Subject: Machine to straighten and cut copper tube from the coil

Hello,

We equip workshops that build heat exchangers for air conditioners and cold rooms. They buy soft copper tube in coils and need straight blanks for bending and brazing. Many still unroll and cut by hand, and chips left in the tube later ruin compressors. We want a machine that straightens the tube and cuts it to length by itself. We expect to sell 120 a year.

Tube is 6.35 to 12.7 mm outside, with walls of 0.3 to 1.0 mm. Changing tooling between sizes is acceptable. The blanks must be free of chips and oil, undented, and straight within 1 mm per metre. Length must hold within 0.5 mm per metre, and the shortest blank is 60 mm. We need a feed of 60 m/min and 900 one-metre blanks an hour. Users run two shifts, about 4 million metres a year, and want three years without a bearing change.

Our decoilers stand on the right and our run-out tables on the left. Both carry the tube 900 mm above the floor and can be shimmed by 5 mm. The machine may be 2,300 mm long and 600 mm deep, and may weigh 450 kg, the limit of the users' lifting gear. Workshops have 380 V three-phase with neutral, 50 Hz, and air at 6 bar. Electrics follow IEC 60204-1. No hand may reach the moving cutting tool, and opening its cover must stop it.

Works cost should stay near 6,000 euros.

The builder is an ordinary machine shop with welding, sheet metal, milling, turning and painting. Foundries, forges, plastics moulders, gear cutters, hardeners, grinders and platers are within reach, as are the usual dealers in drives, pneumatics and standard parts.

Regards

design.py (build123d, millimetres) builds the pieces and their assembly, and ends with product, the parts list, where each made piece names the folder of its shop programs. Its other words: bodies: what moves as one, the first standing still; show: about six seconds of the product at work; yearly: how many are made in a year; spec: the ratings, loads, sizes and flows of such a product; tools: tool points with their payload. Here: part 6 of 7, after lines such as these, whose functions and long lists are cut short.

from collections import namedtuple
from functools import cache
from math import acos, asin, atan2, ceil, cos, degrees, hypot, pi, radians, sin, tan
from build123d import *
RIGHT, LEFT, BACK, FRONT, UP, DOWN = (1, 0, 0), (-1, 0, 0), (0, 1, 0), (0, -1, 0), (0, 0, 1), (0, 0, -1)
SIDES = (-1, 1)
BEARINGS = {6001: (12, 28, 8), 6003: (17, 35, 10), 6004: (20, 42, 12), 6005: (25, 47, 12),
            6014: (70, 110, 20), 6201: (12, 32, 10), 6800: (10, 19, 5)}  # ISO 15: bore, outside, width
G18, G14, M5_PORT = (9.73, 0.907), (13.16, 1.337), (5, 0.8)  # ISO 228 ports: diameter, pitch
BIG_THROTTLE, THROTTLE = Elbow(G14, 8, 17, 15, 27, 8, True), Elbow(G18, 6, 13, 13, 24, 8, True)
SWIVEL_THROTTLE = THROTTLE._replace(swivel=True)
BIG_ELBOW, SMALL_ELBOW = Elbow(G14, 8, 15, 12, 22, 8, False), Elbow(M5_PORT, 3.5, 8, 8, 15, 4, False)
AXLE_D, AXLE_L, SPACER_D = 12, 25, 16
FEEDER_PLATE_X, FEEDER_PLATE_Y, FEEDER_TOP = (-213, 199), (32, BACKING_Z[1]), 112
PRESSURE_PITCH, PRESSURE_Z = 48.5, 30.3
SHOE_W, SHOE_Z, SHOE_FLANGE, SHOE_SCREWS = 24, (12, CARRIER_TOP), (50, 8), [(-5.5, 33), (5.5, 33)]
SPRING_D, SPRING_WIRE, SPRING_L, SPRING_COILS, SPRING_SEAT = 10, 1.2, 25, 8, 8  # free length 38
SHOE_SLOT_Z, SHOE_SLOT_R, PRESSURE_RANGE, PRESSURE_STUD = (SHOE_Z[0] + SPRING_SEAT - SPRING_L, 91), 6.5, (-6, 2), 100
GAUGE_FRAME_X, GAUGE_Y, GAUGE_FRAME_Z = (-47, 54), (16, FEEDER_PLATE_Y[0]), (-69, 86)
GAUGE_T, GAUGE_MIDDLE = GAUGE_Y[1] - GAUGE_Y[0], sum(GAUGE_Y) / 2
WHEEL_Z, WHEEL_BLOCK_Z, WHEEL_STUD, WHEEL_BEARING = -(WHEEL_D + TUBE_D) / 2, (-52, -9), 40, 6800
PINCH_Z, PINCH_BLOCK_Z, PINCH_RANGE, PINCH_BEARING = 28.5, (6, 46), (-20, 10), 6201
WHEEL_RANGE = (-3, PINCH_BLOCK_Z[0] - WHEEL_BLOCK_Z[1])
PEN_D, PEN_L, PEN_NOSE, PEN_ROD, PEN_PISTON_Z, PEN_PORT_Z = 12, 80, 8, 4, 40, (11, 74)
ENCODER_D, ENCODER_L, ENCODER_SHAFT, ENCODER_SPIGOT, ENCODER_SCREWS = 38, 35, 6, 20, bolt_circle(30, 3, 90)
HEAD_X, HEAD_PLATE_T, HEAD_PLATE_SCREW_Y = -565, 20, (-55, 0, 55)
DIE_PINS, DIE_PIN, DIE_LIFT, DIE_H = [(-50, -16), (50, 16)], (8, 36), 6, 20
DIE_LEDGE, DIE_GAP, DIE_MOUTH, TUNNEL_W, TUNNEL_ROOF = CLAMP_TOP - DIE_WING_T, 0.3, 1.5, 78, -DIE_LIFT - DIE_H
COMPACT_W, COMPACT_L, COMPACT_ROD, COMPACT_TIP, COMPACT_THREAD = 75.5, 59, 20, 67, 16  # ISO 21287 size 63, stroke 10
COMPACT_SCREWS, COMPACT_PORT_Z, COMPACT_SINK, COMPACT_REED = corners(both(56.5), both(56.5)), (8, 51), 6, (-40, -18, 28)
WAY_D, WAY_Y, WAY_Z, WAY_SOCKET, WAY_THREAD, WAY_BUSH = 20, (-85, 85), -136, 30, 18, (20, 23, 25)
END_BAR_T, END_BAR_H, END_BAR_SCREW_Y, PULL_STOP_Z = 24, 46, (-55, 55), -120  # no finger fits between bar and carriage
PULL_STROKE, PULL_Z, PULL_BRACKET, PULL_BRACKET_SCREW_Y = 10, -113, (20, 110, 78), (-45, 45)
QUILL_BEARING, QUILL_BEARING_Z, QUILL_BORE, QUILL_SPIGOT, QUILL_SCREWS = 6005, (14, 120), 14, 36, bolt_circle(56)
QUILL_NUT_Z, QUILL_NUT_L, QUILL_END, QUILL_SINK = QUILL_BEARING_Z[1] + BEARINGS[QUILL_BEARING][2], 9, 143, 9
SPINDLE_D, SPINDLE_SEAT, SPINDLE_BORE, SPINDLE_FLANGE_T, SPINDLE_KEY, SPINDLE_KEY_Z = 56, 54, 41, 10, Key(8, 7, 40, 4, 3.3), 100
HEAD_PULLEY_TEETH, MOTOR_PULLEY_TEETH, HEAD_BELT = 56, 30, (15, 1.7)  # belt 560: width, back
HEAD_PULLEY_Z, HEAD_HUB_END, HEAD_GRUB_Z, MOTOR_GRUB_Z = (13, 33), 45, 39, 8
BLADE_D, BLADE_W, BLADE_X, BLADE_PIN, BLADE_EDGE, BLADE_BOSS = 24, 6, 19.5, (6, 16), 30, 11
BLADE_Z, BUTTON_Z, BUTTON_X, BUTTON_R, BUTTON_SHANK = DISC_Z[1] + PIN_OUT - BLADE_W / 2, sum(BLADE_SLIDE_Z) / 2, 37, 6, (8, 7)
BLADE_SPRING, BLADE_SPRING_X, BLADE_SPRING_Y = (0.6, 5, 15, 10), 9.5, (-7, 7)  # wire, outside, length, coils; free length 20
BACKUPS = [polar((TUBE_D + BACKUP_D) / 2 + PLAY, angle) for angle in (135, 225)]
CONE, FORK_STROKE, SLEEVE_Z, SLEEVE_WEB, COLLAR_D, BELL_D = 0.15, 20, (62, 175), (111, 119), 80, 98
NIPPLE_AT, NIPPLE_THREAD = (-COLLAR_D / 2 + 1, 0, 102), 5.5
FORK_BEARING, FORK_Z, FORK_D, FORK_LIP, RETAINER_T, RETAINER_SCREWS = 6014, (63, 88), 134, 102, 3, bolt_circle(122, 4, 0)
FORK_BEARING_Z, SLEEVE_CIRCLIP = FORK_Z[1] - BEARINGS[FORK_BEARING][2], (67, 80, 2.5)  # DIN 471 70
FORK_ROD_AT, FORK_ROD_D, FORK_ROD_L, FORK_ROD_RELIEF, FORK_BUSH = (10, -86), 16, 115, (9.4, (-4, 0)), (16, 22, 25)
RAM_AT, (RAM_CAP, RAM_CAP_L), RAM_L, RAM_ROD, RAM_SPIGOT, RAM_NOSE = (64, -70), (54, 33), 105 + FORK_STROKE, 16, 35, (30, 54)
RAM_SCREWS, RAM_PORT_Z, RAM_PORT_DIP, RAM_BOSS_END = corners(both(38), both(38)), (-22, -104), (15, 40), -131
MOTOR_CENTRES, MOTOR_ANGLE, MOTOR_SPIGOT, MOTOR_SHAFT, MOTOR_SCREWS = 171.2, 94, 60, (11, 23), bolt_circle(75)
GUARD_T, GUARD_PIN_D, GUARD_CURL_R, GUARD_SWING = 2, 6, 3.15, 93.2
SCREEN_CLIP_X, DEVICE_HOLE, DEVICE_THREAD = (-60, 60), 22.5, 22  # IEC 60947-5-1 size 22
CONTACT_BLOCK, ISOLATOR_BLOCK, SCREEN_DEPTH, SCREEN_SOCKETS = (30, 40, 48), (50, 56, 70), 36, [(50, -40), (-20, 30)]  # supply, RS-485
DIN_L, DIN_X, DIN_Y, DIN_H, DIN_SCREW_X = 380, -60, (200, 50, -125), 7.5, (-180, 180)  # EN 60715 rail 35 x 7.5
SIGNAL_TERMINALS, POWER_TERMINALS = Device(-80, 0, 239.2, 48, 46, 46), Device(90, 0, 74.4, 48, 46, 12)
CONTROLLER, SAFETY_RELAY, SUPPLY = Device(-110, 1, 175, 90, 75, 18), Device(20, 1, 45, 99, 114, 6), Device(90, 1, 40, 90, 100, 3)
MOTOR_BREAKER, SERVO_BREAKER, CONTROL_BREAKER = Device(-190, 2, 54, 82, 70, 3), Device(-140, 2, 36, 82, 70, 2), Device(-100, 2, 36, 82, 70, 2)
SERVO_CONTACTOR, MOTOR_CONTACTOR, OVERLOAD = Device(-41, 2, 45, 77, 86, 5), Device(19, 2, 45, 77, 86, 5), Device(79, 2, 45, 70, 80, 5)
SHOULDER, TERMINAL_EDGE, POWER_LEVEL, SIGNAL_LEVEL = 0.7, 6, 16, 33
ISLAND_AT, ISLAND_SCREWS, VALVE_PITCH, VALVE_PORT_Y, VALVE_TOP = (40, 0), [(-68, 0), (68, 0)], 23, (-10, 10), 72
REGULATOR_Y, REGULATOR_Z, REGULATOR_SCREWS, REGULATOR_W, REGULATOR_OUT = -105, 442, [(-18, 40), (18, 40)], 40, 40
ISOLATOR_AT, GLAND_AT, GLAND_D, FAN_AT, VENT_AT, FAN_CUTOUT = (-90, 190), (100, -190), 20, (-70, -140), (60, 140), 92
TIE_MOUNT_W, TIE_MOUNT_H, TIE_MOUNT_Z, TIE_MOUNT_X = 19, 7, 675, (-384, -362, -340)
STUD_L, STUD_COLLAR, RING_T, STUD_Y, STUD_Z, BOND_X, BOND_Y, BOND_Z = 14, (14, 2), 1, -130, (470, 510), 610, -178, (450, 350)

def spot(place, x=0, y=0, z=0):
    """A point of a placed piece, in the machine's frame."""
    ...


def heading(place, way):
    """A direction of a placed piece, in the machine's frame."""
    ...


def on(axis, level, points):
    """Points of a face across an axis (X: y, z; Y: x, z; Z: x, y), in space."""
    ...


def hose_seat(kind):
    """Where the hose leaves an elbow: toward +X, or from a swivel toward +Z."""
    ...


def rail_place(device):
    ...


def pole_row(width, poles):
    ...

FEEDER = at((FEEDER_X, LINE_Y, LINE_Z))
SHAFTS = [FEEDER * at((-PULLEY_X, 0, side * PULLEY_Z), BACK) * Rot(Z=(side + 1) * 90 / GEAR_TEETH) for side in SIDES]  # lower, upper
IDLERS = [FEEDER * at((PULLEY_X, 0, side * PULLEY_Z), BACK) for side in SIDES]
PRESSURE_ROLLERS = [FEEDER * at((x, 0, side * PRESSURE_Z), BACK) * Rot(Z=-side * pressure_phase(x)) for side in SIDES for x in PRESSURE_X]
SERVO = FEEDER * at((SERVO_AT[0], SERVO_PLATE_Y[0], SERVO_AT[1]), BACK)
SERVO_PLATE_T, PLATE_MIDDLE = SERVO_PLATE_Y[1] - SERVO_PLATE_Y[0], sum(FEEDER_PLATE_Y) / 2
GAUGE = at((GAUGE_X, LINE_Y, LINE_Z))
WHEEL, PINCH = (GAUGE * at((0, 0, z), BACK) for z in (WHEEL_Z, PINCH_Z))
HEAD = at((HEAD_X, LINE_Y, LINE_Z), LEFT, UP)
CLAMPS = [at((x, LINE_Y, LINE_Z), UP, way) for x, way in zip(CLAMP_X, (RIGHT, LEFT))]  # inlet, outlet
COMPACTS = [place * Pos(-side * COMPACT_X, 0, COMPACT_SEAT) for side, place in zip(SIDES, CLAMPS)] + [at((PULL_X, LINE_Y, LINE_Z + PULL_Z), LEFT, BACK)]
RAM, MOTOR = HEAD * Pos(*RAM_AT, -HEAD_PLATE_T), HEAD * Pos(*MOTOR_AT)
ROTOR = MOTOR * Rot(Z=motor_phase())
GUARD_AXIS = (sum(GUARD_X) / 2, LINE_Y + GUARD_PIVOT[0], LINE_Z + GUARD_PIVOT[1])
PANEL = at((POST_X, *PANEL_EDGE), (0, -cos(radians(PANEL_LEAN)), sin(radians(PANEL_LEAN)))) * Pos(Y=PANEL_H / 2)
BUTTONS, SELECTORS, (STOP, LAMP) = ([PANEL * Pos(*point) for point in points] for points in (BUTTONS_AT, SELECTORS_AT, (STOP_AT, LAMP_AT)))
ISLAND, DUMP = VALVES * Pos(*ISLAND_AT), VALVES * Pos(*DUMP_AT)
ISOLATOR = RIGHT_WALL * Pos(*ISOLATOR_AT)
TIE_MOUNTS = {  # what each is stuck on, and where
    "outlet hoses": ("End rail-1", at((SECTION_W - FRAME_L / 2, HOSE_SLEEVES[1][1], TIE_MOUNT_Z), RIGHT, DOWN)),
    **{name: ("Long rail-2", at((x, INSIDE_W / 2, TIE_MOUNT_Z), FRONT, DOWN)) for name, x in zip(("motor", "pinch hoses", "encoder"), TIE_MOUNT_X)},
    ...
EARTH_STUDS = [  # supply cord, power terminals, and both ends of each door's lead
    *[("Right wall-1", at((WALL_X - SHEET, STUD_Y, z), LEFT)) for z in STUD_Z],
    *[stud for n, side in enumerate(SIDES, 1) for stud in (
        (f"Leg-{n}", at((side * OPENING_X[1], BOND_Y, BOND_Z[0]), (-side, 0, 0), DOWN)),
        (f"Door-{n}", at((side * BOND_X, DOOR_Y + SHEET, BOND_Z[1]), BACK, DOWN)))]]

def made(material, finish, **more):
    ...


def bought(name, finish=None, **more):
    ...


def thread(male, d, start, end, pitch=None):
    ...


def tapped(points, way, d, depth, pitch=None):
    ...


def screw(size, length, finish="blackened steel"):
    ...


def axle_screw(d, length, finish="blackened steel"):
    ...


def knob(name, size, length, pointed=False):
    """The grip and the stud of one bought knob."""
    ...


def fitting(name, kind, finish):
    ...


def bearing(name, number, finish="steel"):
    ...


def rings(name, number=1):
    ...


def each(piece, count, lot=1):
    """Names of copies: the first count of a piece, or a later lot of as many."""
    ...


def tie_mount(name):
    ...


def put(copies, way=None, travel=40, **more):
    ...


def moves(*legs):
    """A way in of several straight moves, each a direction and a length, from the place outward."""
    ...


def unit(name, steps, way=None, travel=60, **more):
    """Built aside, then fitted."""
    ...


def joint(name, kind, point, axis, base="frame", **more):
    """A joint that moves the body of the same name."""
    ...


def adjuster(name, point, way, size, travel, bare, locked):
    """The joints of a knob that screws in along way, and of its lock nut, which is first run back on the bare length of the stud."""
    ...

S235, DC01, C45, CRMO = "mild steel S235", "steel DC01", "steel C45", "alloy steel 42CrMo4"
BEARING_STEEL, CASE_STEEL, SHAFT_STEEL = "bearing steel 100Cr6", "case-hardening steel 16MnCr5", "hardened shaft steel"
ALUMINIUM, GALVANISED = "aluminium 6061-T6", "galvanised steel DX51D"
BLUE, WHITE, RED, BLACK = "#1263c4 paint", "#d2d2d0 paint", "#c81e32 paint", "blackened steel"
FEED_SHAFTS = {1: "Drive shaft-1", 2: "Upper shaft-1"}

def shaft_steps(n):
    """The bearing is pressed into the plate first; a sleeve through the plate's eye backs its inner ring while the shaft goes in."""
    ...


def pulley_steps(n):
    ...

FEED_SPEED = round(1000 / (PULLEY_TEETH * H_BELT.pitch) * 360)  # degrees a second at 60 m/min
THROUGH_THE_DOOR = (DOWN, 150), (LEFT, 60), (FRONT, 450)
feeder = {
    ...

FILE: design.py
    "joins": [
        *[[a, "Table-1", "weld"] for a in each("Servo hanger", 2)],
        *[[f"Pressure bush-{n}", f"Pressure roller-{n}", "press"] for n in range(1, 9)],
        *[[a, f"{hub}-{n}", "press"] for piece, hub in (("Pulley flange", "Drive pulley"), ("Idler bearing outer", "Idler"))
          for n in (1, 2) for a in each(piece, 2, n)],
        *[[f"Shaft bearing inner-{k}", FEED_SHAFTS[n], "press"] for n in (1, 2) for k in (n, n + 2)],
        *[[a, plate, "press"] for lot, plate in ((1, "Feeder plate-1"), (2, "Bearing plate-1")) for a in each("Shaft bearing outer", 2, lot)],
    ],
    "joints": [
        joint("feed", "hinge", spot(SHAFTS[0]), FRONT), joint("upper feed", "hinge", spot(SHAFTS[1]), FRONT),
        joint("servo", "hinge", spot(SERVO), FRONT),
        *[joint(f"idler {n}", "hinge", spot(place), FRONT) for n, place in enumerate(IDLERS, 1)],
        *adjuster("pressure %s", spot(FEEDER, 0, PLATE_MIDDLE, FEEDER_TOP), DOWN, 10, PRESSURE_RANGE, SHOE_Z[1] + PRESSURE_STUD - FEEDER_TOP,
                  ["Pressure lock nut-1", "Feeder plate-1"]),  # past its working range the knob unscrews right out
        joint("belt pressure", "slide", spot(FEEDER, 0, PLATE_MIDDLE, PRESSURE_Z), DOWN, range=list(PRESSURE_RANGE)),
        *[joint(f"pressure roller {n}", "hinge", spot(place), FRONT, "frame" if n <= 4 else "belt pressure") for n, place in enumerate(PRESSURE_ROLLERS, 1)],
    ],
    "couples": [
        {"follows": "servo", "drive": "feed", "ratio": 1, "between": ["Servo pulley-2", "Servo pulley-1"], "belt": "Servo belt-1"},
        {"follows": "upper feed", "drive": "feed", "ratio": -1, "between": ["Feed gear-2", "Feed gear-1"]},
        *[{"follows": f"idler {n}", "drive": drive, "between": [f"Idler-{n}", f"Drive pulley-{n}"], "belt": f"Feed belt-{n}"}
          for n, drive in ((1, "feed"), (2, "upper feed"))],
        *[{"follows": f"pressure roller {k}", "drive": drive, "between": [f"Pressure roller-{k}", f"Drive pulley-{n}"], "belt": f"Feed belt-{n}"}
          for n, drive in ((1, "feed"), (2, "upper feed")) for k in range(4 * n - 3, 4 * n + 1)],
    ],
    "followers": [{"joint": "belt pressure", "between": ["Carrier shoe-1", "Pressure stud-1"], "toward": -1}],
    "springs": [{"copy": "Carrier spring-1", "from": ["frame", spot(FEEDER, 0, PLATE_MIDDLE, SHOE_SLOT_Z[0])],
                 "to": ["belt pressure", spot(FEEDER, 0, PLATE_MIDDLE, SHOE_SLOT_Z[0] + SPRING_L)]}],
    # 2.39 N m (peak 7.16) x 10 x 0.94
    "drives": [{"joint": "feed", "by": ["Servo case-1", "Servo shaft-1"], "rated": 22, "peak": 66, "speed": FEED_SPEED, "brake": False}],
    "order": [
        *unit("feeder", [
            put("Feeder plate-1"), put(each("Feeder foot", 2), DOWN), put(each("Feeder foot screw", 4), DOWN),
            put(each("Feeder cleat", 2), BACK), put(each("Cleat screw", 2), FRONT), put("Lower carrier-1", FRONT), put(each("Carrier screw", 2), FRONT),
            put("Gap strip-1", BACK), put(each("Gap strip screw", 2), BACK),
            *unit("shoe", [put("Carrier shoe-1"), put("Carrier spring-1", DOWN)], BACK),
            put("Upper carrier-1", FRONT), put(each("Shoe screw", 2), BACK, 60),
            *unit("pressure knob", [put(["Pressure knob-1", "Pressure stud-1"]), put("Pressure lock nut-1", DOWN, 90)], UP, 80),
            *[step for n in range(1, 9) for step in unit(
                f"pressure roller {n}", [put(f"Pressure roller-{n}"), put(f"Pressure bush-{n}", BACK), put(f"Pressure pin-{n}", FRONT, 60)], FRONT)],
            *shaft_steps(1), *shaft_steps(2), put(each("Gear pillar", 3), BACK),
            # The shafts stand on their noses, and two sleeves through the bearing plate's eyes press its inner rings onto them
            *unit("bearing plate", [put("Bearing plate-1"), *[put(rings("Shaft bearing", n), FRONT) for n in (3, 4)]], BACK, 50),
            put(each("Pillar screw", 3), BACK, 50),
            put("Shaft key-3", RIGHT, 15), put("Servo pulley-1", BACK), put("Pulley set screw-1", DOWN), *pulley_steps(1), *pulley_steps(2)], UP),
        *[put(each(piece, 4)[first::2], path=moves((UP, 32), (way, 160)))
          for piece in ("Feeder washer", "Feeder bolt") for first, way in enumerate((FRONT, BACK))],
        put(each("Cleat bolt", 2), UP, 52),
        # Each belt is endless: it is looped over its slackened pulleys and then tensioned
        *[put(belt, in_place="wound") for belt in each("Feed belt", 2)],
    ],
}
servo = {  # it goes in when the cables behind it are tied
    "order": [
        *unit("servo", [
            put(["Servo case-1", "Servo shaft-1"]), put("Servo plate-1", BACK, 50), put(each("Gearbox screw", 4), BACK),
            put("Shaft key-4", RIGHT), put("Servo pulley-2", BACK), put("Pulley set screw-2", DOWN)], path=moves(*THROUGH_THE_DOOR)),
        *[put(each(piece, 4), path=moves((FRONT, 25), *THROUGH_THE_DOOR)) for piece in ("Servo plate washer", "Servo plate screw")],
        put("Servo belt-1", in_place="wound"),  # endless: it comes down through the table, and goes on from behind
        put("Gear cover-1", BACK, 90), put(each("Cover screw", 2), UP, 15), put([tie_mount("upper cover"), tie_mount("lower cover")], LEFT, 10),
    ],
}

# ---------------------------------------------------------------- Measuring unit

ENCODER, PEN_UNIT = "incremental rotary encoder 38, shaft 6, 2000 pulses, 24 V", "air cylinder, bore 10, stroke 30, double acting"
PEN_TIP = PINCH_BLOCK_Z[1] - 8 - GAUGE_FRAME_Z[1]
gauge = {
    "pieces": {
        "Measuring frame": made(C45, BLACK), "Exit guide": made(C45, BLACK), "Measuring rod": made(SHAFT_STEEL, "steel"),
        **{name: made(ALUMINIUM, "aluminium") for name in ("Wheel block", "Wheel spacer", "Pinch block", "Encoder pillar")},
        "Measuring wheel": made(CASE_STEEL, "steel"), "Wheel shaft": made(C45, "steel"), "Pinch spacer": made(C45, BLACK),
        "Encoder plate": made(S235, BLACK),
        **bearing("Wheel bearing", WHEEL_BEARING), **bearing("Pinch wheel", PINCH_BEARING),
        "Encoder case": bought(ENCODER, "black plastic", grams=110, threads=tapped(on("Z", 0, ENCODER_SCREWS), UP, 3, 7)),
        "Encoder shaft": bought(ENCODER, "steel", grams=6),
        "Encoder coupling": bought("beam coupling 16 x 22, bores 6, clamp hubs", "aluminium", material=ALUMINIUM),
        "Pinch cylinder": bought(PEN_UNIT, "stainless steel", grams=35, threads=[
            thread(True, 8, (0, 0, 0), (0, 0, -PEN_NOSE), 1), *tapped([(PEN_D / 2, 0, z) for z in PEN_PORT_Z], LEFT, M5_PORT[0], 3.7)]),
        "Pinch rod": bought(PEN_UNIT, "stainless steel", grams=9, threads=[thread(True, PEN_ROD, (0, 0, PEN_TIP + 15), (0, 0, PEN_TIP))]),
        "Pinch elbow": fitting("push-in elbow M5 for hose 4", SMALL_ELBOW, "black plastic"),
        "Pinch regulator": bought("miniature air regulator with return flow and bracket, 1 to 7 bar, push-in ports 4", "black plastic", grams=35),
        "Pinch regulator screw": screw(4, 8),
        **knob("Wheel", 8, WHEEL_STUD), "Wheel lock nut": bought("ISO4032 M8"), "Pinch axle": axle_screw(AXLE_D, 20, "zinc steel"),
        "Wheel circlip": bought("circlip DIN 471 10 x 1", BLACK, material="spring steel", flexible=True),
        "Measuring frame screw": screw(8, 30), "Wheel screw": screw(6, 12), "Rod set screw": bought("ISO4026 M4x5"),
        "Wheel washer": bought("hardened washer DIN 6340 6.4 x 17 x 3", BLACK, material=C45),
        "Wheel set screw": bought("ISO4026 M4x6"), "Encoder pillar screw": screw(4, 45), "Encoder screw": screw(3, 8),
        "Pinch rod nut": bought("ISO4032 M4"), "Exit guide screw": screw(4, 20), "Exit bush screw": bought("ISO4026 M5x6", BLACK),
    },
    "bodies": {
        "wheel height": ["Wheel block-1", "Wheel spacer-1", "Encoder plate-1", "Encoder case-1", *each("Wheel bearing outer", 2), *each("Encoder pillar", 2),
                         *each("Encoder pillar screw", 2), *each("Encoder screw", 3)],
        "wheel knob": ["Wheel knob-1", "Wheel stud-1"], "wheel lock nut": ["Wheel lock nut-1"],
        "measuring wheel": ["Measuring wheel-1", "Wheel shaft-1", "Wheel washer-1", "Wheel screw-1", "Wheel set screw-1", "Wheel circlip-1",
                            "Encoder coupling-1", "Encoder shaft-1", *each("Wheel bearing inner", 2)],
        "pinch": ["Pinch block-1", "Pinch wheel inner-1", "Pinch spacer-1", "Pinch axle-1", "Pinch rod-1", "Pinch rod nut-1"],
        "pinch wheel": ["Pinch wheel outer-1"],
    },
    "joins": [
        *[[a, b, "press"] for piece, b in (("Wheel bearing outer", "Wheel block-1"), ("Wheel bearing inner", "Wheel shaft-1")) for a in each(piece, 2)],
        ["Wheel circlip-1", "Wheel shaft-1", "snap"],
        ["Encoder coupling-1", "Wheel shaft-1", "clamp"], ["Encoder coupling-1", "Encoder shaft-1", "clamp"],
    ],
    "joints": [
        *adjuster("wheel %s", spot(GAUGE, 0, GAUGE_MIDDLE, GAUGE_FRAME_Z[0]), UP, 8, WHEEL_RANGE, GAUGE_FRAME_Z[0] - WHEEL_BLOCK_Z[0] + WHEEL_STUD,
                  ["Wheel lock nut-1", "Measuring frame-1"]),  # past its working range the knob unscrews right out
        joint("wheel height", "slide", spot(WHEEL, 0, 0, GAUGE_MIDDLE), UP, range=list(WHEEL_RANGE)),
        joint("measuring wheel", "hinge", spot(WHEEL), FRONT, "wheel height"),
        joint("pinch", "slide", spot(PINCH, 0, 0, GAUGE_MIDDLE), DOWN, range=list(PINCH_RANGE)),
        joint("pinch wheel", "hinge", spot(PINCH), BACK, "pinch"),
    ],
    "stops": [{"joint": "wheel height", "at": WHEEL_RANGE[1], "between": ["Wheel block-1", "Pinch block-1"]}],
    "followers": [{"joint": "wheel height", "between": ["Wheel block-1", "Wheel stud-1"], "toward": -1}],
    "drives": [{"joint": "pinch", "by": ["Pinch cylinder-1", "Pinch rod-1"], "rated": 39, "peak": 47, "speed": 100, "brake": False}],  # at 6 bar
    "order": [
        {"group": "wheel block", "steps": [
            put("Wheel block-1"), *unit("wheel shaft", [put("Wheel shaft-1"), put(rings("Wheel bearing", 1), BACK)], FRONT),  # by its outer ring
            put("Wheel spacer-1", BACK), put(rings("Wheel bearing", 2), BACK),  # by both rings at once, with block and shaft on the anvil
            put("Wheel circlip-1", BACK), put("Measuring wheel-1", FRONT), put("Wheel washer-1", FRONT),
            put("Wheel screw-1", FRONT), put("Wheel set screw-1", DOWN), put("Encoder coupling-1", BACK)]},
        *unit("measuring unit", [
            put("Measuring frame-1"), put(["Pinch cylinder-1", "Pinch rod-1"], UP, 60), put("Pinch rod nut-1", DOWN, 15),
            put("Pinch block-1", path=[[0, 0, -12], [0, -40, 0]]), put("@wheel block", FRONT, 60),
            put(each("Measuring rod", 2), UP, 160), put(each("Rod set screw", 2), BACK), put(each("Pinch elbow", 2), RIGHT),
            *unit("pinch wheel", [put("Pinch axle-1"), put(rings("Pinch wheel"), BACK, 50), put("Pinch spacer-1", BACK)], FRONT),
            *unit("wheel knob", [put(["Wheel knob-1", "Wheel stud-1"]), put("Wheel lock nut-1", UP)], DOWN),
            put(each("Encoder pillar", 2), BACK),
            *unit("encoder", [put(["Encoder case-1", "Encoder shaft-1"]), put("Encoder plate-1", FRONT), put(each("Encoder screw", 3), FRONT)], BACK),
            put(each("Encoder pillar screw", 2), BACK, 60),
            *unit("exit guide", [put("Exit guide-1"), put("Guide bush-2", RIGHT), put("Exit bush screw-1", UP)], FRONT),
            put(each("Exit guide screw", 2), BACK)], UP, 260),
        put(each("Measuring frame screw", 2), FRONT), put("Pinch regulator-1", UP), put(each("Pinch regulator screw", 2), LEFT, 9),
    ],
}

# ---------------------------------------------------------------- Cutter

def clamp_steps(n, controller, bush):
    ports = heading(CLAMPS[n - 1], RIGHT)
    return [*unit(f"clamp cylinder {n}", [put([f"Compact cylinder-{n}", f"Compact rod-{n}"]), put(f"Rod stud-{n}", UP), put(each(controller, 2), ports)], UP),
            put(each("Compact screw", 4, n), UP, 70), put(f"Lower die-{n}", UP),
            put(each("Cheek pin", 4, n), UP), put(each("Clamp cheek", 2, n), UP, 110), put(each("Cheek screw", 4, n), DOWN, 80),
            *unit(f"upper die {n}", [put(f"Upper die-{n}"), put(each("Die pin", 2, n), DOWN)], UP), put(each("Die screw", 4, n), UP),
            *unit(f"clamp guide {n}", [put(f"Clamp guide-{n}"), put(bush, ports), put(f"Clamp bush screw-{n}", UP)], ports),
            put(each("Clamp guide screw", 2, n), ports)]


COMPACT_UNIT = "compact air cylinder ISO 21287, bore 63, stroke 10, with reed switch"
RAM_UNIT = "air cylinder ISO 15552, bore 40, adjustable stroke 20, with reed switch"
MOTOR_UNIT = "three-phase motor IEC 63 B14, 380 V 250 W 1350 rpm"
HEAD_SPEED = round(1350 * 6 * MOTOR_PULLEY_TEETH / HEAD_PULLEY_TEETH)
cutter = {
    "pieces": {
        **{name: made(S235, BLACK) for name in ("Cutter bed", "Pull bracket", "Motor plate", "Fork retainer")},
        "Guard lug": made(S235, RED), "End shield": made(S235, BLACK), "Port cover": made(S235, BLACK),
        **{name: made(C45, BLACK) for name in ("Inlet base", "Pull carriage", "Clamp cheek", "Clamp guide", "Fork", "Quill spacer", "Disc cover")},
        **{name: made(CRMO, BLACK) for name in ("Upper die", "Lower die", "Cutter disc", "Blade slide")},
        "End bar": made(S235, BLACK, threads=tapped([(0, 0, PULL_STOP_Z)], RIGHT, 8, END_BAR_T)),
        "Head plate": made(S235, BLACK, threads=tapped([(*FORK_ROD_AT, 0)], DOWN, 12, HEAD_PLATE_T)),
        "Fork rod": made(CRMO, "steel", threads=[thread(True, 12, (0, 0, 0), (0, 0, 1 - HEAD_PLATE_T))]),
        "Quill": made(CRMO, "steel"), "Spindle": made(CRMO, "steel"), "Push sleeve": made(CASE_STEEL, "steel"), "Push rod": made(C45, "steel"),
        "Head pulley": made(ALUMINIUM, "aluminium"), "Pull shaft": made(SHAFT_STEEL, "chrome"),
        "Blade": made("high-speed steel M2", "steel"), **{name: made(BEARING_STEEL, "steel") for name in ("Blade button", "Backup roller", "Inlet nozzle")},
        **{name: made(DC01, RED) for name in ("Cutter guard", "Rear guard", "Belt hood")}, "Guard pin": made("stainless steel 304", "stainless steel"),
        **bearing("Spindle bearing", QUILL_BEARING), **bearing("Push bearing", FORK_BEARING),
        "Compact cylinder": bought(COMPACT_UNIT, "aluminium", grams=650,
                                   threads=tapped([(COMPACT_W / 2, 0, z) for z in COMPACT_PORT_Z], LEFT, G18[0], 8.5, G18[1])),
        "Compact rod": bought(COMPACT_UNIT, "chrome", grams=170, threads=tapped([(0, 0, COMPACT_TIP)], DOWN, 10, COMPACT_THREAD)),
        "Rod stud": bought("ISO4026 M10x25", BLACK),
        "Feed cylinder": bought(RAM_UNIT, "aluminium", grams=720, threads=[
            *tapped(on("Z", 0, RAM_SCREWS), DOWN, 6, 16), *tapped([(0, -RAM_CAP / 2, z) for z in RAM_PORT_Z], BACK, G14[0], 12.5, G14[1])]),
        "Feed cylinder rod": bought(RAM_UNIT, "zinc steel", grams=520, threads=[thread(True, 12, (0, 0, RAM_NOSE[0]), (0, 0, RAM_NOSE[1]), 1.25)]),
        "Feed cylinder switch": bought(RAM_UNIT, "grey plastic", grams=20),
        "Motor case": bought(MOTOR_UNIT, "#c8c8c0 paint", grams=4500, threads=tapped(on("Z", 0, MOTOR_SCREWS), DOWN, 5, 8)),
        "Motor shaft": bought(MOTOR_UNIT, "steel", grams=70),
        "Motor pulley": bought("timing pulley HTD 30-5M-15, bore 11 keyed", "aluminium", material=ALUMINIUM,
                               threads=tapped([(0, MOTOR_SHAFT[0] / 2, MOTOR_GRUB_Z)], BACK, 4, 9)),
        "Head belt": bought("timing belt HTD 560-5M-15", "black rubber", material="rubber CR", grams=32),
        "Speed controller": fitting("elbow speed controller G1/8 for hose 8", THROTTLE, "black plastic"),
        "Swivel controller": fitting("swivel speed controller G1/8 for hose 8", SWIVEL_THROTTLE, "black plastic"),
        "Feed speed controller": fitting("elbow speed controller G1/4 for hose 8", BIG_THROTTLE, "brass"),
        "Pull bush": bought("wrapped PTFE-lined bush 20 x 23 x 25", "bronze", material="phosphor bronze"),
        "Fork bush": bought("sintered bronze bush 16 x 22 x 25", "bronze", material="sintered bronze"),
        "Quill nut": bought("lock nut KMK5 with locking insert, M25 x 1.5", BLACK, material=C45, threads=tapped([(0, 0, 0)], UP, 25, QUILL_NUT_L, 1.5)),
        "Spindle key": bought("parallel key DIN 6885 A 8 x 7 x 40", "steel", material=C45),
        "Sleeve circlip": bought("circlip DIN 471 70 x 2.5", BLACK, material="spring steel", flexible=True),
        "Blade spring": bought("compression spring 0.6 x 5 x 20, 10 coils", "steel", material="spring steel"),
        "Tool pin": axle_screw(*BLADE_PIN), "Die pin": bought("ISO2338 8x36"), "Cheek pin": bought("ISO2338 6x20"),
        "Wiper": bought("wiper ring 20 x 26 x 4, NBR", "black rubber", material="rubber NBR"),
        "Grease nipple": bought("grease nipple DIN 71412 A M6", "zinc steel", material=C45, threads=[thread(True, 6, (0, 0, 0), (0, 0, -NIPPLE_THREAD))]),
        "Hose sleeve": bought("clear silicone hose 39 x 32, 46 long", "clear", material="silicone"),
        "Table grommet": bought("grommet for a hole of 32", "black rubber", material="rubber"),
        "Guard switch": bought("coded magnetic safety switch 24 V, two contacts", "red plastic", grams=25),
        "Guard magnet": bought("coded magnet for a safety switch", "red plastic", grams=15, threads=tapped([(0, 0, 0)], DOWN, 6, 7)),
        "Bed screw": screw(10, 25), "Cutter bolt": screw(10, 30), "Cheek screw": screw(10, 60), "Die screw": screw(6, 16),
        "Compact screw": screw(6, 60), "Shaft end screw": screw(8, 25), "End bar screw": screw(8, 60), "Pull stop": screw(8, 35),
        "Pull stop nut": bought("ISO4032 M8"), "Pull bracket screw": screw(8, 90), "Quill screw": screw(6, 20),
        "Head set screw": bought("ISO4026 M6x10"), "Retainer screw": screw(5, 12), "Push rod screw": screw(8, 35),
        "Disc screw": screw(5, 40), "Feed cylinder screw": screw(6, 30), "Motor plate washer": bought("ISO7089 M8"),
        "Motor plate screw": screw(8, 25), "Motor screw": screw(5, 14), "Motor set screw": bought("ISO4026 M4x8"),
        "Guard lug screw": screw(5, 20), "Magnet washer": bought("ISO7089 M6"), "Magnet screw": screw(6, 10), "Guard switch screw": screw(4, 20),
        **{name: bought("ISO7380 M5x10") for name in ("Rear guard screw", "End shield screw")},
        "Clamp guide screw": screw(6, 20), "Clamp bush screw": bought("ISO4026 M4x16", BLACK), "Port cover screw": bought("ISO7380 M5x8"),
    },
    "bodies": {
        "inlet clamp": ["Lower die-1", "Compact rod-1", "Rod stud-1"], "outlet clamp": ["Lower die-2", "Compact rod-2", "Rod stud-2"],
        "pull": ["Pull carriage-1", "Upper die-2", "Compact cylinder-2", "Compact rod-3", *each("Pull bush", 4), *each("Wiper", 4),
                 "Rod stud-3", "Clamp guide-2", "Guide bush-3", "Clamp bush screw-2", *each("Swivel controller", 2),
                 *[copy for piece in ("Clamp cheek", "Die pin", "Clamp guide screw") for copy in each(piece, 2, 2)],
                 *[copy for piece in ("Cheek screw", "Cheek pin", "Die screw", "Compact screw") for copy in each(piece, 4, 2)]],
        "head": ["Spindle-1", "Spindle key-1", "Head pulley-1", "Cutter disc-1", "Disc cover-1", "Tool pin-2", "Tool pin-3",
                 *each("Spindle bearing outer", 2), *each("Head set screw", 2), *each("Disc screw", 4), *each("Blade spring", 2)],
        "cutter motor": ["Motor shaft-1", "Motor pulley-1", "Motor set screw-1"],
        "blade feed": ["Fork-1", "Fork retainer-1", "Fork bush-1", "Push bearing outer-1", "Push rod-1", "Push rod screw-1",
                       "Feed cylinder rod-1", *each("Retainer screw", 4)],
        "sleeve": ["Push sleeve-1", "Push bearing inner-1", "Sleeve circlip-1", "Grease nipple-1"],
        "blade slide": ["Blade slide-1", "Blade button-1", "Tool pin-1"], "blade": ["Blade-1"],
        "backup roller 1": ["Backup roller-1"], "backup roller 2": ["Backup roller-2"],
        "guard": ["Cutter guard-1", "Guard magnet-1", "Magnet washer-1", "Magnet screw-1"],
    },
    "joins": [
        *[[a, b, "press"] for copies, b in (
            (each("Die pin", 2), "Upper die-1"), (each("Die pin", 2, 2), "Upper die-2"), (each("Cheek pin", 4), "Inlet base-1"),
            (each("Pull bush", 4) + each("Wiper", 4) + each("Cheek pin", 4, 2), "Pull carriage-1"),
            (each("Spindle bearing outer", 2) + ["Spindle key-1"], "Spindle-1"), (each("Hose sleeve", 2), "Table-1"), (["Fork bush-1"], "Fork-1"),
            (["Push bearing inner-1"], "Push sleeve-1"), (["Blade button-1"], "Blade slide-1")) for a in copies],
        ["Sleeve circlip-1", "Push sleeve-1", "snap"], ["Table grommet-1", "Table-1", "snap"], ["Belt hood-1", "Rear guard-1", "weld"],
    ],
    "joints": [
        joint("inlet clamp", "slide", spot(COMPACTS[0], z=COMPACT_TIP), UP, range=[0, DIE_LIFT + DIE_GAP]),
        joint("pull", "slide", spot(CLAMPS[1], 0, 0, WAY_Z), LEFT, range=[0, PULL_STROKE]),
        joint("outlet clamp", "slide", spot(COMPACTS[1], z=COMPACT_TIP), UP, "pull", range=[0, DIE_LIFT + DIE_GAP]),
        joint("head", "hinge", spot(HEAD, z=SPINDLE_KEY_Z), LEFT), joint("cutter motor", "hinge", spot(MOTOR), LEFT),
        joint("blade feed", "slide", spot(HEAD, *FORK_ROD_AT, FORK_Z[0]), LEFT, range=[0, FORK_STROKE]),
        joint("sleeve", "hinge", spot(HEAD, z=FORK_BEARING_Z + BEARINGS[FORK_BEARING][2] / 2), LEFT, "blade feed"),
        joint("blade slide", "slide", spot(HEAD, BLADE_X, 0, BUTTON_Z), DOWN, "head", range=[0, CONE * FORK_STROKE]),
        joint("blade", "hinge", spot(HEAD, BLADE_X, 0, BLADE_Z), LEFT, "blade slide"),
        *[joint(f"backup roller {n}", "hinge", spot(HEAD, *point, BLADE_Z), LEFT, "head") for n, point in enumerate(BACKUPS, 1)],
        joint("guard", "hinge", GUARD_AXIS, RIGHT, range=[0, GUARD_SWING], holds_by="hand"),
    ],
    "stops": [*[{"joint": name, "at": DIE_LIFT + DIE_GAP, "between": [f"Lower die-{n}", f"Upper die-{n}"]} for n, name in ((1, "inlet clamp"), (2, "outlet clamp"))],
              {"joint": "pull", "at": PULL_STROKE, "between": ["Pull carriage-1", "Pull stop-1"]},
              {"joint": "blade feed", "at": FORK_STROKE, "between": ["Feed cylinder rod-1", "Feed cylinder-1"]},
              {"joint": "guard", "at": 0, "between": ["Cutter guard-1", "Head plate-1"]},
              {"joint": "guard", "at": GUARD_SWING, "between": ["Cutter guard-1", "Table-1"]}],
    "couples": [{"follows": "cutter motor", "drive": "head", "ratio": HEAD_PULLEY_TEETH / MOTOR_PULLEY_TEETH,
                 "between": ["Motor pulley-1", "Head pulley-1"], "belt": "Head belt-1"},
                {"follows": "sleeve", "drive": "head", "ratio": 1, "between": ["Push sleeve-1", "Spindle key-1"]}],
    "followers": [{"joint": "blade slide", "between": ["Blade button-1", "Push sleeve-1"], "toward": -1}],
    "springs": [{"copy": f"Blade spring-{n}", "from": ["head", spot(HEAD, BLADE_SPRING_X, y, BUTTON_Z)],
                 "to": ["blade slide", spot(HEAD, BLADE_SPRING_X + BLADE_SPRING[2], y, BUTTON_Z)]} for n, y in enumerate(BLADE_SPRING_Y, 1)],
    "drives": [  # cylinders at 6 bar; the motor gives 1.77 N m
        {"joint": "head", "by": ["Motor case-1", "Motor shaft-1"], "rated": 3.2, "peak": 6.8, "speed": HEAD_SPEED, "brake": False},
        {"joint": "blade feed", "by": ["Feed cylinder-1", "Feed cylinder rod-1"], "rated": 570, "peak": 630, "speed": 20, "brake": False},
        *[{"joint": name, "by": [f"Compact cylinder-{n}", f"Compact rod-{n}"], "rated": 1680, "peak": 1870, "speed": 100, "brake": False}
          for n, name in enumerate(("inlet clamp", "outlet clamp", "pull"), 1)],
    ],
    "order": [
        *unit("cutter bed", [put("Cutter bed-1"), put("Head plate-1", UP),
                             *unit("inlet clamp", [put("Inlet base-1"), *clamp_steps(1, "Speed controller", "Inlet nozzle-1")], UP), put(each("Bed screw", 5), DOWN)], UP),
        put(each("Cutter bolt", 6), UP),
        *unit("pull cylinder", [put(["Compact cylinder-3", "Compact rod-3"]), put("Rod stud-3", LEFT), put(each("Speed controller", 2, 2), BACK),
                                put("Pull bracket-1", RIGHT), put(each("Compact screw", 4, 3), LEFT, 70), put(tie_mount("pull"), FRONT)], UP, 100),
        put(each("Pull bracket screw", 2), UP, 90), put(each("Pull shaft", 2), LEFT, 100), put("Fork rod-1", LEFT),
        put("Guard switch-1", LEFT), put(each("Guard switch screw", 2), LEFT),
        put(["Feed cylinder-1", "Feed cylinder rod-1", "Feed cylinder switch-1"], RIGHT, 60), put(each("Feed cylinder screw", 4), LEFT),
        put(each("Feed speed controller", 2), FRONT), put("Push rod-1", LEFT),
        *unit("head", [
            put("Spindle-1"), put("Spindle key-1", UP),
            *unit("sleeve", [put("Push sleeve-1"), put(rings("Push bearing"), RIGHT), put("Sleeve circlip-1", RIGHT), put("Fork-1", RIGHT),
                             put("Fork bush-1", RIGHT), put("Fork retainer-1", LEFT, 100), put(each("Retainer screw", 4), LEFT),
                             put("Grease nipple-1", DOWN)], RIGHT, 180),
            put("Head pulley-1", RIGHT), put("Head set screw-1", UP), put("Head set screw-2", BACK),
            put(rings("Spindle bearing", 1), RIGHT), put("Quill-1", RIGHT, 140), put("Quill spacer-1", LEFT, 160),
            put(rings("Spindle bearing", 2), LEFT, 70), put("Quill nut-1", LEFT, 60)], LEFT),
        put(each("Quill screw", 4), path=moves((RIGHT, 32), (UP, 150))), put("Push rod screw-1", LEFT),
        *unit("cutter disc", [
            put("Cutter disc-1"),
            *unit("blade slide", [put("Blade slide-1"), put("Blade button-1", UP), put(each("Blade spring", 2), DOWN)], UP),
            put("Disc cover-1", LEFT), put(["Blade-1", *each("Backup roller", 2)], LEFT), put(each("Tool pin", 3), LEFT)], LEFT),
        put(each("Disc screw", 4), LEFT, 50),
        *unit("cutter motor", [put(["Motor case-1", "Motor shaft-1"]), put("Motor pulley-1", LEFT), put("Motor set screw-1", heading(ROTOR, BACK)),
                               put("Motor plate-1", LEFT), put(each("Motor screw", 4), LEFT)], BACK),

        put(each("Motor plate washer", 2), LEFT, 15), put(each("Motor plate screw", 2), LEFT, 30),
        put("Head belt-1", in_place="wound"),  # endless: it goes in with the head, and is looped over the motor's pulley here
        *unit("end shield", [put("End shield-1"), put("Port cover-1", LEFT), put("Port cover screw-1", RIGHT)], LEFT, 180),
        put(each("End shield screw", 2), path=moves((UP, 14), (RIGHT, 13), (UP, 60), (RIGHT, 20), (UP, 250))),
        *unit("outlet clamp", [put("Pull carriage-1"), put(each("Pull bush", 2), RIGHT), put(each("Pull bush", 2, 2), LEFT),
                               put(each("Wiper", 2), RIGHT), put(each("Wiper", 2, 2), LEFT), *clamp_steps(2, "Swivel controller", "Guide bush-3")], LEFT, 170),
        put("End bar-1", LEFT), put(each("End bar screw", 2), UP, 70), put(each("Shaft end screw", 2), LEFT),
        *unit("pull stop", [put("Pull stop-1"), put("Pull stop nut-1", RIGHT)], LEFT),
        put([*each("Hose sleeve", 2), "Table grommet-1", tie_mount("cheek")], UP, 20),
        *unit("guard", [put("Cutter guard-1"), put("Guard magnet-1", DOWN), put("Magnet washer-1", UP), put("Magnet screw-1", UP),
                        put("Guard pin-1", LEFT, 240), put("Guard lug-1", LEFT), put("Guard lug-2", RIGHT)], UP, 30),
        put("Guard lug screw-1", path=moves((DOWN, 100), (LEFT, 250))), put("Guard lug screw-2", path=moves((DOWN, 150), (FRONT, 250))),
    ],
}

# ---------------------------------------------------------------- Console, switchgear and valves

OUTWARD, INWARD = heading(PANEL, UP), heading(PANEL, DOWN)
SCREEN_UNIT, BUTTON_UNIT, SELECTOR_UNIT = "7 inch touch screen 24 V 5 W", "push button 22", "selector switch 22 with detents"
JOG_UNIT = "selector switch 22, three positions, sprung to the middle"
STOP_UNIT, ISOLATOR_UNIT = "emergency stop button 22, latching", "lockable main switch handle 22 with detents"
LAMP_UNIT, REGULATOR_UNIT = "pilot lamp 22, green LED 24 V 0.5 W", "filter regulator G1/4 with bracket and shut-off, 0.5 to 8.5 bar"
BARREL, COLLAR = [thread(True, DEVICE_THREAD, (0, 0, 0), (0, 0, -14), 1.5)], tapped([(0, 0, 0)], DOWN, DEVICE_THREAD, 14, 1.5)
PANEL_BLOCKS = [*each("Contact block", 4), "Stop block-1", "Lamp holder-1"]
FIELD = {  # the cables on each strip, from the left, and their nets
    "Terminal strip-1": {"motor": "U V W PE", "drive": "4L1 4N PE", "main switch": "L1 L2 L3 N", "earth": "PE"},
    "Signal strip-1": {"valves": "Y1 Y2 Y3 Y4 Y5 0V", "dump": "SAFE 0V", "encoder": "+24V 0V A B",
                       "inlet": "+24V INLET", "outlet": "+24V OUTLET", "pull": "+24V HOME", "blade": "+24V CLEAR", "guard": "STOP1 S12 STOP2 S22",
                       "console": "+24V 0V START AHEAD BACK AUTO S33 RESET S11 STOP1 S21 STOP2", "screen": "D+ D-",
                       "servo": "+24V 0V PULSE DIR ENABLE READY", "fan": "+24V 0V"},
}
RAIL_DEVICES = {  # the nets on the upper and the lower terminals, from the left
    "Terminal strip-1": (POWER_TERMINALS, "", " ".join(FIELD["Terminal strip-1"].values())),
    "Signal strip-1": (SIGNAL_TERMINALS, "", " ".join(FIELD["Signal strip-1"].values())),
    "Controller-1": (CONTROLLER, "A B INLET OUTLET HOME CLEAR START AHEAD BACK AUTO TRIP READY - D+ D- PULSE DIR ENABLE",
                     "- - - - - - - - - Y1 Y2 Y3 Y4 Y5 HEAD SAFE 0V +24V"),
    "Safety relay-1": (SAFETY_RELAY, "S11 S12 S21 S22 S33 S34", "+24V 0V - - - SAFE"),
    "Power supply-1": (SUPPLY, "+24V - 0V", "3L2 3N PE"),
    "Motor breaker-1": (MOTOR_BREAKER, "1L1 1L2 1L3", "L1 L2 L3"),
    "Two-pole breaker-1": (SERVO_BREAKER, "2L1 2N", "L1 N"),
    "Two-pole breaker-2": (CONTROL_BREAKER, "3L2 3N", "L2 N"),
    "Contactor-1": (SERVO_CONTACTOR, "2L1 - 2N RESET SAFE", "4L1 - 4N CHECK 0V"),
    "Contactor-2": (MOTOR_CONTACTOR, "1L1 1L2 1L3 S34 HEAD", "5L1 5L2 5L3 CHECK 0V"),
    "Overload relay-1": (OVERLOAD, "5L1 5L2 5L3 +24V TRIP", "U V W"),
}
controls = {
    "pieces": {
        **{name: made(S235, WHITE) for name in ("Post foot", "Console post", "Console floor", "Console rim")}, "Console box": made(DC01, WHITE),
        "Console panel": made("stainless steel 304", "stainless steel"), "Plate boss": made(S235, BLUE),
        "Switchgear plate": made(GALVANISED, "zinc steel"), "Valve plate": made(GALVANISED, "zinc steel"),
        "Screen case": bought(SCREEN_UNIT, "#2e2c4a plastic", grams=520), "Screen glass": bought(SCREEN_UNIT, "#10e8f0 plastic", grams=60),
        "Screen clip": bought(SCREEN_UNIT, "zinc steel", grams=6),
        "Button head": bought(BUTTON_UNIT, "chrome", grams=18, threads=BARREL),
        "Reset button": bought(BUTTON_UNIT, "#f0e050 plastic", grams=4), "Start button": bought(BUTTON_UNIT, "#28b090 plastic", grams=4),
        "Selector head": bought(SELECTOR_UNIT, "chrome", grams=18, threads=BARREL), "Selector knob": bought(SELECTOR_UNIT, "black plastic", grams=7),
        "Jog head": bought(JOG_UNIT, "chrome", grams=18, threads=BARREL), "Jog knob": bought(JOG_UNIT, "black plastic", grams=7),
        "Stop head": bought(STOP_UNIT, "chrome", grams=22, threads=BARREL), "Stop mushroom": bought(STOP_UNIT, "red plastic", grams=16),
        "Power lamp": bought(LAMP_UNIT, "#20e080 plastic", grams=14, threads=BARREL),
        "Lamp holder": bought(LAMP_UNIT, "black plastic", grams=20, threads=COLLAR),
        "Contact block": bought("contact block with collar for 22 devices, two make contacts, 24 V 3 A", "black plastic", grams=28, threads=COLLAR),
        "Stop block": bought("contact block with collar for 22 devices, two positive break contacts, 24 V 3 A", "black plastic", grams=28, threads=COLLAR),
        "Isolator head": bought(ISOLATOR_UNIT, "yellow plastic", grams=25, threads=BARREL), "Isolator handle": bought(ISOLATOR_UNIT, "red plastic", grams=12),
        "Isolator switch": bought("switch disconnector, 4 poles, 400 V 20 A", "grey plastic", grams=140, threads=COLLAR),
        "Mounting rail": bought("DIN rail 35 x 7.5, 380 long", "zinc steel", material=GALVANISED),
        **{name: bought("slotted wiring duct 30 x 45, 380 long" + cut, "grey plastic", material="PVC")
           for name, cut in (("Wiring duct", ""), ("Riser duct", ", with break-off fingers"))},
        "Duct cover": bought("cover for wiring duct 30, 380 long", "grey plastic", material="PVC"),
        "Motor breaker": bought("circuit breaker, 3 poles, 400 V D4", "white plastic", grams=330),
        "Two-pole breaker": bought("circuit breaker, 2 poles, 230 V C10", "white plastic", grams=220),
        "Contactor": bought("contactor 400 V 9 A with a mirror contact, coil 24 V", "grey plastic", grams=350),
        "Overload relay": bought("thermal overload relay 0.63 to 1 A", "grey plastic", grams=180),
        "Power supply": bought("rail power supply 230 V to 24 V 60 W", "grey plastic", grams=330),
        "Controller": bought("programmable controller 24 V 10 W, 18 inputs with counter, 14 outputs with pulse train", "dark grey plastic", grams=520),
        "Safety relay": bought("safety relay 24 V, two channels", "yellow plastic", grams=190),
        "Terminal strip": bought("rail terminals 4 mm2, 12 ways, three of them earthed to the rail", "grey plastic", grams=150),
        "Signal strip": bought("rail terminals 2.5 mm2, 46 ways, with two plug-in bridges, that of 0 V earthed to the rail", "grey plastic", grams=370),
        "Servo drive": bought("servo drive 220 V 750 W", "dark grey plastic", grams=1300),
        "Valve island": bought("five 5/2 solenoid valves 24 V 3 W on a manifold, with silencers and push-in ports", "aluminium", grams=1600),
        "Dump valve": bought("3/2 soft-start and dump solenoid valve 24 V 3 W, push-in ports 8", "aluminium", grams=280),
        "Filter regulator": bought(REGULATOR_UNIT, "aluminium", grams=480, threads=[
            *tapped(on("Z", 0, REGULATOR_SCREWS), UP, 5, 5), *tapped([(REGULATOR_W / 2, 0, REGULATOR_OUT)], LEFT, G14[0], 12.5, G14[1]),
            *tapped([(0, 0, REGULATOR_OUT + REGULATOR_W / 2)], DOWN, G18[0], 8.5, G18[1])]),
        "Pressure gauge": bought("pressure gauge 40, 0 to 10 bar, G1/8", "black plastic", grams=50,
                                 threads=[thread(True, G18[0], (0, 0, 0), (0, 0, -6), G18[1])]),
        "Regulator elbow": fitting("push-in elbow G1/4 for hose 8", BIG_ELBOW, "black plastic"),
        "Air grommet": bought("grommet for a hole of 20", "black rubber", material="rubber"),
        "Wall grommet": bought("grommet for a hole of 50", "black rubber", material="rubber"),
        "Signal grommet": bought("sheet grommet for a hole of 32", "black rubber", material="rubber"),
        "Filter fan": bought("snap-in filter fan 24 V 3 W for a cut-out of 92", "light grey plastic", material="ABS", grams=230),
        "Outlet filter": bought("snap-in outlet filter for a cut-out of 92", "light grey plastic", material="ABS", grams=80),
        "Supply gland": bought("cable gland M20 x 1.5", "black plastic", grams=12, threads=[thread(True, GLAND_D, (0, 0, 0), (0, 0, -9), 1.5)]),
        "Gland nut": bought("lock nut M20 x 1.5", "black plastic", grams=3, threads=tapped([(0, 0, 0)], UP, GLAND_D, 6, 1.5)),
        "Post bolt": screw(8, 16), "Panel screw": bought("ISO7380 M4x6"), "Plate screw": screw(6, 12), "Rail screw": bought("ISO7380 M4x6"),
        "Drive screw": screw(4, 8), "Valve screw": screw(4, 30), "Regulator screw": screw(5, 8),
    },
    "bodies": {"reset": ["Reset button-1"], "start": ["Start button-1"], "emergency stop": ["Stop mushroom-1"],
               "jog selector": ["Jog knob-1"], "mode selector": ["Selector knob-1"], "main switch": ["Isolator handle-1"]},
    "joins": [
        ["Post foot-1", "Console post-1", "weld"], *[[f"Console {piece}-1", "Console box-1", "weld"] for piece in ("post", "floor", "rim")],
        *[[a, wall, "weld"] for lot, wall in ((1, "Back wall-2"), (2, "Back wall-1")) for a in each("Plate boss", 4, lot)],
        *[[copy, f"Mounting rail-{device.rail + 1}", "snap"] for copy, (device, *_) in RAIL_DEVICES.items()],
        ["Filter fan-1", "Right wall-1", "snap"], ["Outlet filter-1", "Right wall-1", "snap"],
        ["Air grommet-1", "Left wall-1", "snap"], ["Wall grommet-1", "Left wall-1", "snap"], ["Wall grommet-2", "Partition-1", "snap"],
        ["Signal grommet-1", "Partition-1", "snap"],
        *[[cover, duct, "snap"] for cover, duct in zip(each("Duct cover", 4), each("Wiring duct", 3) + ["Riser duct-1"])],
    ],
    "joints": [
        *[joint(name, "slide", spot(place), INWARD, range=[0, 4], holds_by=pair) for name, place, pair in (
            ("reset", BUTTONS[0], ["Button head-1", "Reset button-1"]), ("start", BUTTONS[1], ["Button head-2", "Start button-1"]),
            ("emergency stop", STOP, ["Stop head-1", "Stop mushroom-1"]))],
        joint("jog selector", "hinge", spot(SELECTORS[0]), INWARD, range=[-45, 45], holds_by=["Jog head-1", "Jog knob-1"]),
        joint("mode selector", "hinge", spot(SELECTORS[1]), INWARD, range=[0, 90], holds_by=["Selector head-1", "Selector knob-1"]),
        joint("main switch", "hinge", spot(ISOLATOR), RIGHT, range=[0, 90], holds_by=["Isolator head-1", "Isolator handle-1"]),
    ],
    "order": [
        *unit("console", [put("Post foot-1"), put("Console post-1", UP), put("Console box-1", UP),
                          put("Console floor-1", OUTWARD, 150), put("Console rim-1", OUTWARD)], UP),
        put(tie_mount("console"), OUTWARD, 160), put(each("Post bolt", 4), UP),
        *unit("panel", [
            put("Console panel-1"), put(["Screen case-1", "Screen glass-1"], OUTWARD, 50),
            put(each("Screen clip", 2), heading(PANEL, BACK), 10), put(each("Screen clip", 2, 2), heading(PANEL, FRONT), 10),
            *[put(pair, OUTWARD) for pair in (["Button head-1", "Reset button-1"], ["Button head-2", "Start button-1"],
                                              ["Jog head-1", "Jog knob-1"], ["Selector head-1", "Selector knob-1"],
                                              ["Stop head-1", "Stop mushroom-1"], ["Power lamp-1"])],
            put(PANEL_BLOCKS, INWARD)], OUTWARD, 70),
        put(each("Panel screw", 6), OUTWARD),
    ],
}
cabinet = {
    "order": [
        *unit("switchgear", [put("Switchgear plate-1"), put(each("Mounting rail", 3) + each("Wiring duct", 3), FRONT), put("Riser duct-1", FRONT),
                             put(each("Rail screw", 14), FRONT, 60), put(list(RAIL_DEVICES), FRONT), put("Servo drive-1", FRONT),
                             put(each("Drive screw", 2), FRONT), put(each("Duct cover", 3), FRONT), put("Duct cover-4", FRONT)], FRONT, 420),
        *unit("valves", [put("Valve plate-1"), put(["Valve island-1", "Dump valve-1"], FRONT), put(each("Valve screw", 4), FRONT)], FRONT, 420),
        put(each("Plate screw", 8), FRONT), put(["Air grommet-1", "Signal grommet-1", *each("Wall grommet", 2)], LEFT, 15),
        put("Filter regulator-1", LEFT), put("Pressure gauge-1", LEFT), put(each("Regulator screw", 2), path=moves((RIGHT, 80), (FRONT, 250))),
        put("Regulator elbow-1", FRONT, 15),
        put(["Isolator head-1", "Isolator handle-1"], RIGHT), put("Isolator switch-1", path=moves((LEFT, 100), (FRONT, 250))),
        put(["Filter fan-1", "Outlet filter-1", "Supply gland-1"], RIGHT, 60), put("Gland nut-1", path=moves((LEFT, 100), (FRONT, 400))),
    ],
}

# ---------------------------------------------------------------- Hoses and cables

# Air, 6 bar: shut-off and filter regulator, dump valve, valve island, and a pair of hoses to each cylinder.
# 380 V 3 N PE 10 A     cord, main switch, power terminals, three breakers
#   380 V 0.8 A         motor breaker, contactor 2, overload relay, cutter motor
#   220 V 4 A           two-pole breaker 1, contactor 1, servo drive, servo motor
#   24 V 2.5 A          two-pole breaker 2, power supply: controller, safety relay, screen, valves, sensors, lamp, filter fan.
#                       0 V is earthed, and the supply limits its current below what the thinnest core, 0.25, carries.
# Reed switches         INLET, OUTLET, HOME and CLEAR close with their cylinders drawn in; the feed runs only with all four.
# Safety relay          S11 and S21 lead through the emergency stop and the guard switch to S12 and S22; S33 through the reset button and
#                       both contactors' mirror contacts to S34. Its output SAFE feeds contactor 1, the dump valve, and the controller's
#                       outputs to contactor 2 (HEAD) and the valves (Y1 to Y5).


def mouth(copy, place, point, way, by="fitting"):
    return {"on": copy, "by": by, "at": spot(place, *point), "out": heading(place, way)}


def elbow_mouth(copy, place, kind):
    return mouth(copy, place, *hose_seat(kind))


def hose(d, colour, start, end):
    return {"kind": f"{colour} PU hose {d}x{5 * d / 8:g}", "d": d, "from": start, "to": end}


def through(point, way, reach=25):
    """The way through a hole."""
    return [tuple(Vector(point) + Vector(way) * side * reach) for side in SIDES]


def tied(name, d):
    place = TIE_MOUNTS[name][1]
    return {"tie": tie_mount(name), "at": spot(place, z=TIE_MOUNT_H + d / 2), "along": heading(place, RIGHT)}


def fork(point, way):
    return {"at": point, "along": way}


def dressed(*way, **more):
    return {"via": list(way), "dressed": True, **more}


def hose_pair(name, valve, kind, branches, way, **holds):
    """From two fittings (mouth, colour, way) to a tie, then together to a valve."""
    x, tail = (valve - 2) * VALVE_PITCH, 70
    ends, runs, hoses = {}, [["tie", *way, "fork"]], []
    for (start, colour, lead), y in zip(branches, VALVE_PORT_Y):
        ends[f"{colour} elbow"] = start
        ends[f"{colour} port"] = mouth("Valve island-1", ISLAND, (x, y, VALVE_TOP), UP)
        runs += [[f"{colour} elbow", *lead, "tie"], ["fork", tail, f"{colour} port"]]
        hoses.append(hose(kind.hose, colour, f"{colour} port", f"{colour} elbow"))
    holds["fork"] = fork(spot(ISLAND, x, 0, VALVE_TOP + tail - 2), BACK)
    return {"name": name, "ends": ends, "holds": holds, "runs": runs, "cables": hoses}


def line(name, start, end, way, content, **holds):
    return {"name": name, "ends": {"start": start, "end": end}, "holds": holds, "runs": [["start", *way, "end"]], "cables": [content]}


def cable(kind, d, amps, nets, start="start", end="end", plug=None):
    """A core to each net, pin to pin unless the plug at the start has pins of its own. Colours follow HD 308 or DIN 47100."""
    nets = nets.split()
    colours = iter(PHASE_COLOURS if mains(nets[0]) else CORE_COLOURS)
    return {"kind": f"{len(nets)}x{kind}", "d": d, "from": start, "to": end,
            "cores": [[net, str(plug[k] if plug else k + 1), str(k + 1), fixed_colour(net) or next(colours), amps * (net != "PE")] for k, net in enumerate(nets)]}


def mains(net):
    return net != "0V" and net.strip("012345") in ("L", "N", "PE", "U", "V", "W")


def fixed_colour(net):
    return {"PE": "green-yellow", "N": "blue"}.get(net.lstrip("012345"))


def ferrules(copy, pins, way):
    """Wire ends in screw terminals; pins gives the place of each."""
    return {"on": copy, "by": "ferrule", "at": tuple(sum(map(Vector, pins.values()), Vector()) / len(pins)), "out": way, "pins": pins}


def terminal(device, pole, side, level):
    return spot(rail_place(device), pole_row(device.width, device.poles)[pole], side * device.height / 2, level - DIN_H)


def field_end(name):
    """Where a cable ends, on the upper side of its strip."""
    strip = next(strip for strip, cables in FIELD.items() if name in cables)
    ways = [k for k, owner in enumerate(owner for owner, nets in FIELD[strip].items() for _ in nets.split()) if owner == name]
    return ferrules(strip, {str(pin): terminal(RAIL_DEVICES[strip][0], k, 1, SIGNAL_LEVEL) for pin, k in enumerate(ways, 1)}, UP)


def isolator_end(side):
    width, height, depth = ISOLATOR_BLOCK
    return ferrules("Isolator switch-1", {str(pin): spot(ISOLATOR, x, side * height / 2, 10 - depth) for pin, x in enumerate(pole_row(width, 4), 1)}, (0, 0, side))


def earth_ring(n):
    place = EARTH_STUDS[n - 1][1]
    return {**mouth(f"Earth stud-{n}", place, (0, 0, STUD_COLLAR[1]), RIGHT, "ring M6"), "row": heading(place, UP)}


def earth_lead(name, start, end, way, size):
    return {"name": name, "ends": {"start": start, "end": end}, "runs": [["start", *way, "end"]], "wires": [["PE", "start.1", "end.1", f"{size} green-yellow"]]}


def chained(pins, size, colour, amps):
    """Wires from pin to pin of each net; two in one terminal share a twin ferrule."""
    return [[net, a, b, f"{size} mm2 {fixed_colour(net) or colour}", amps(net)] for net, row in pins.items() for a, b in zip(row, row[1:])]
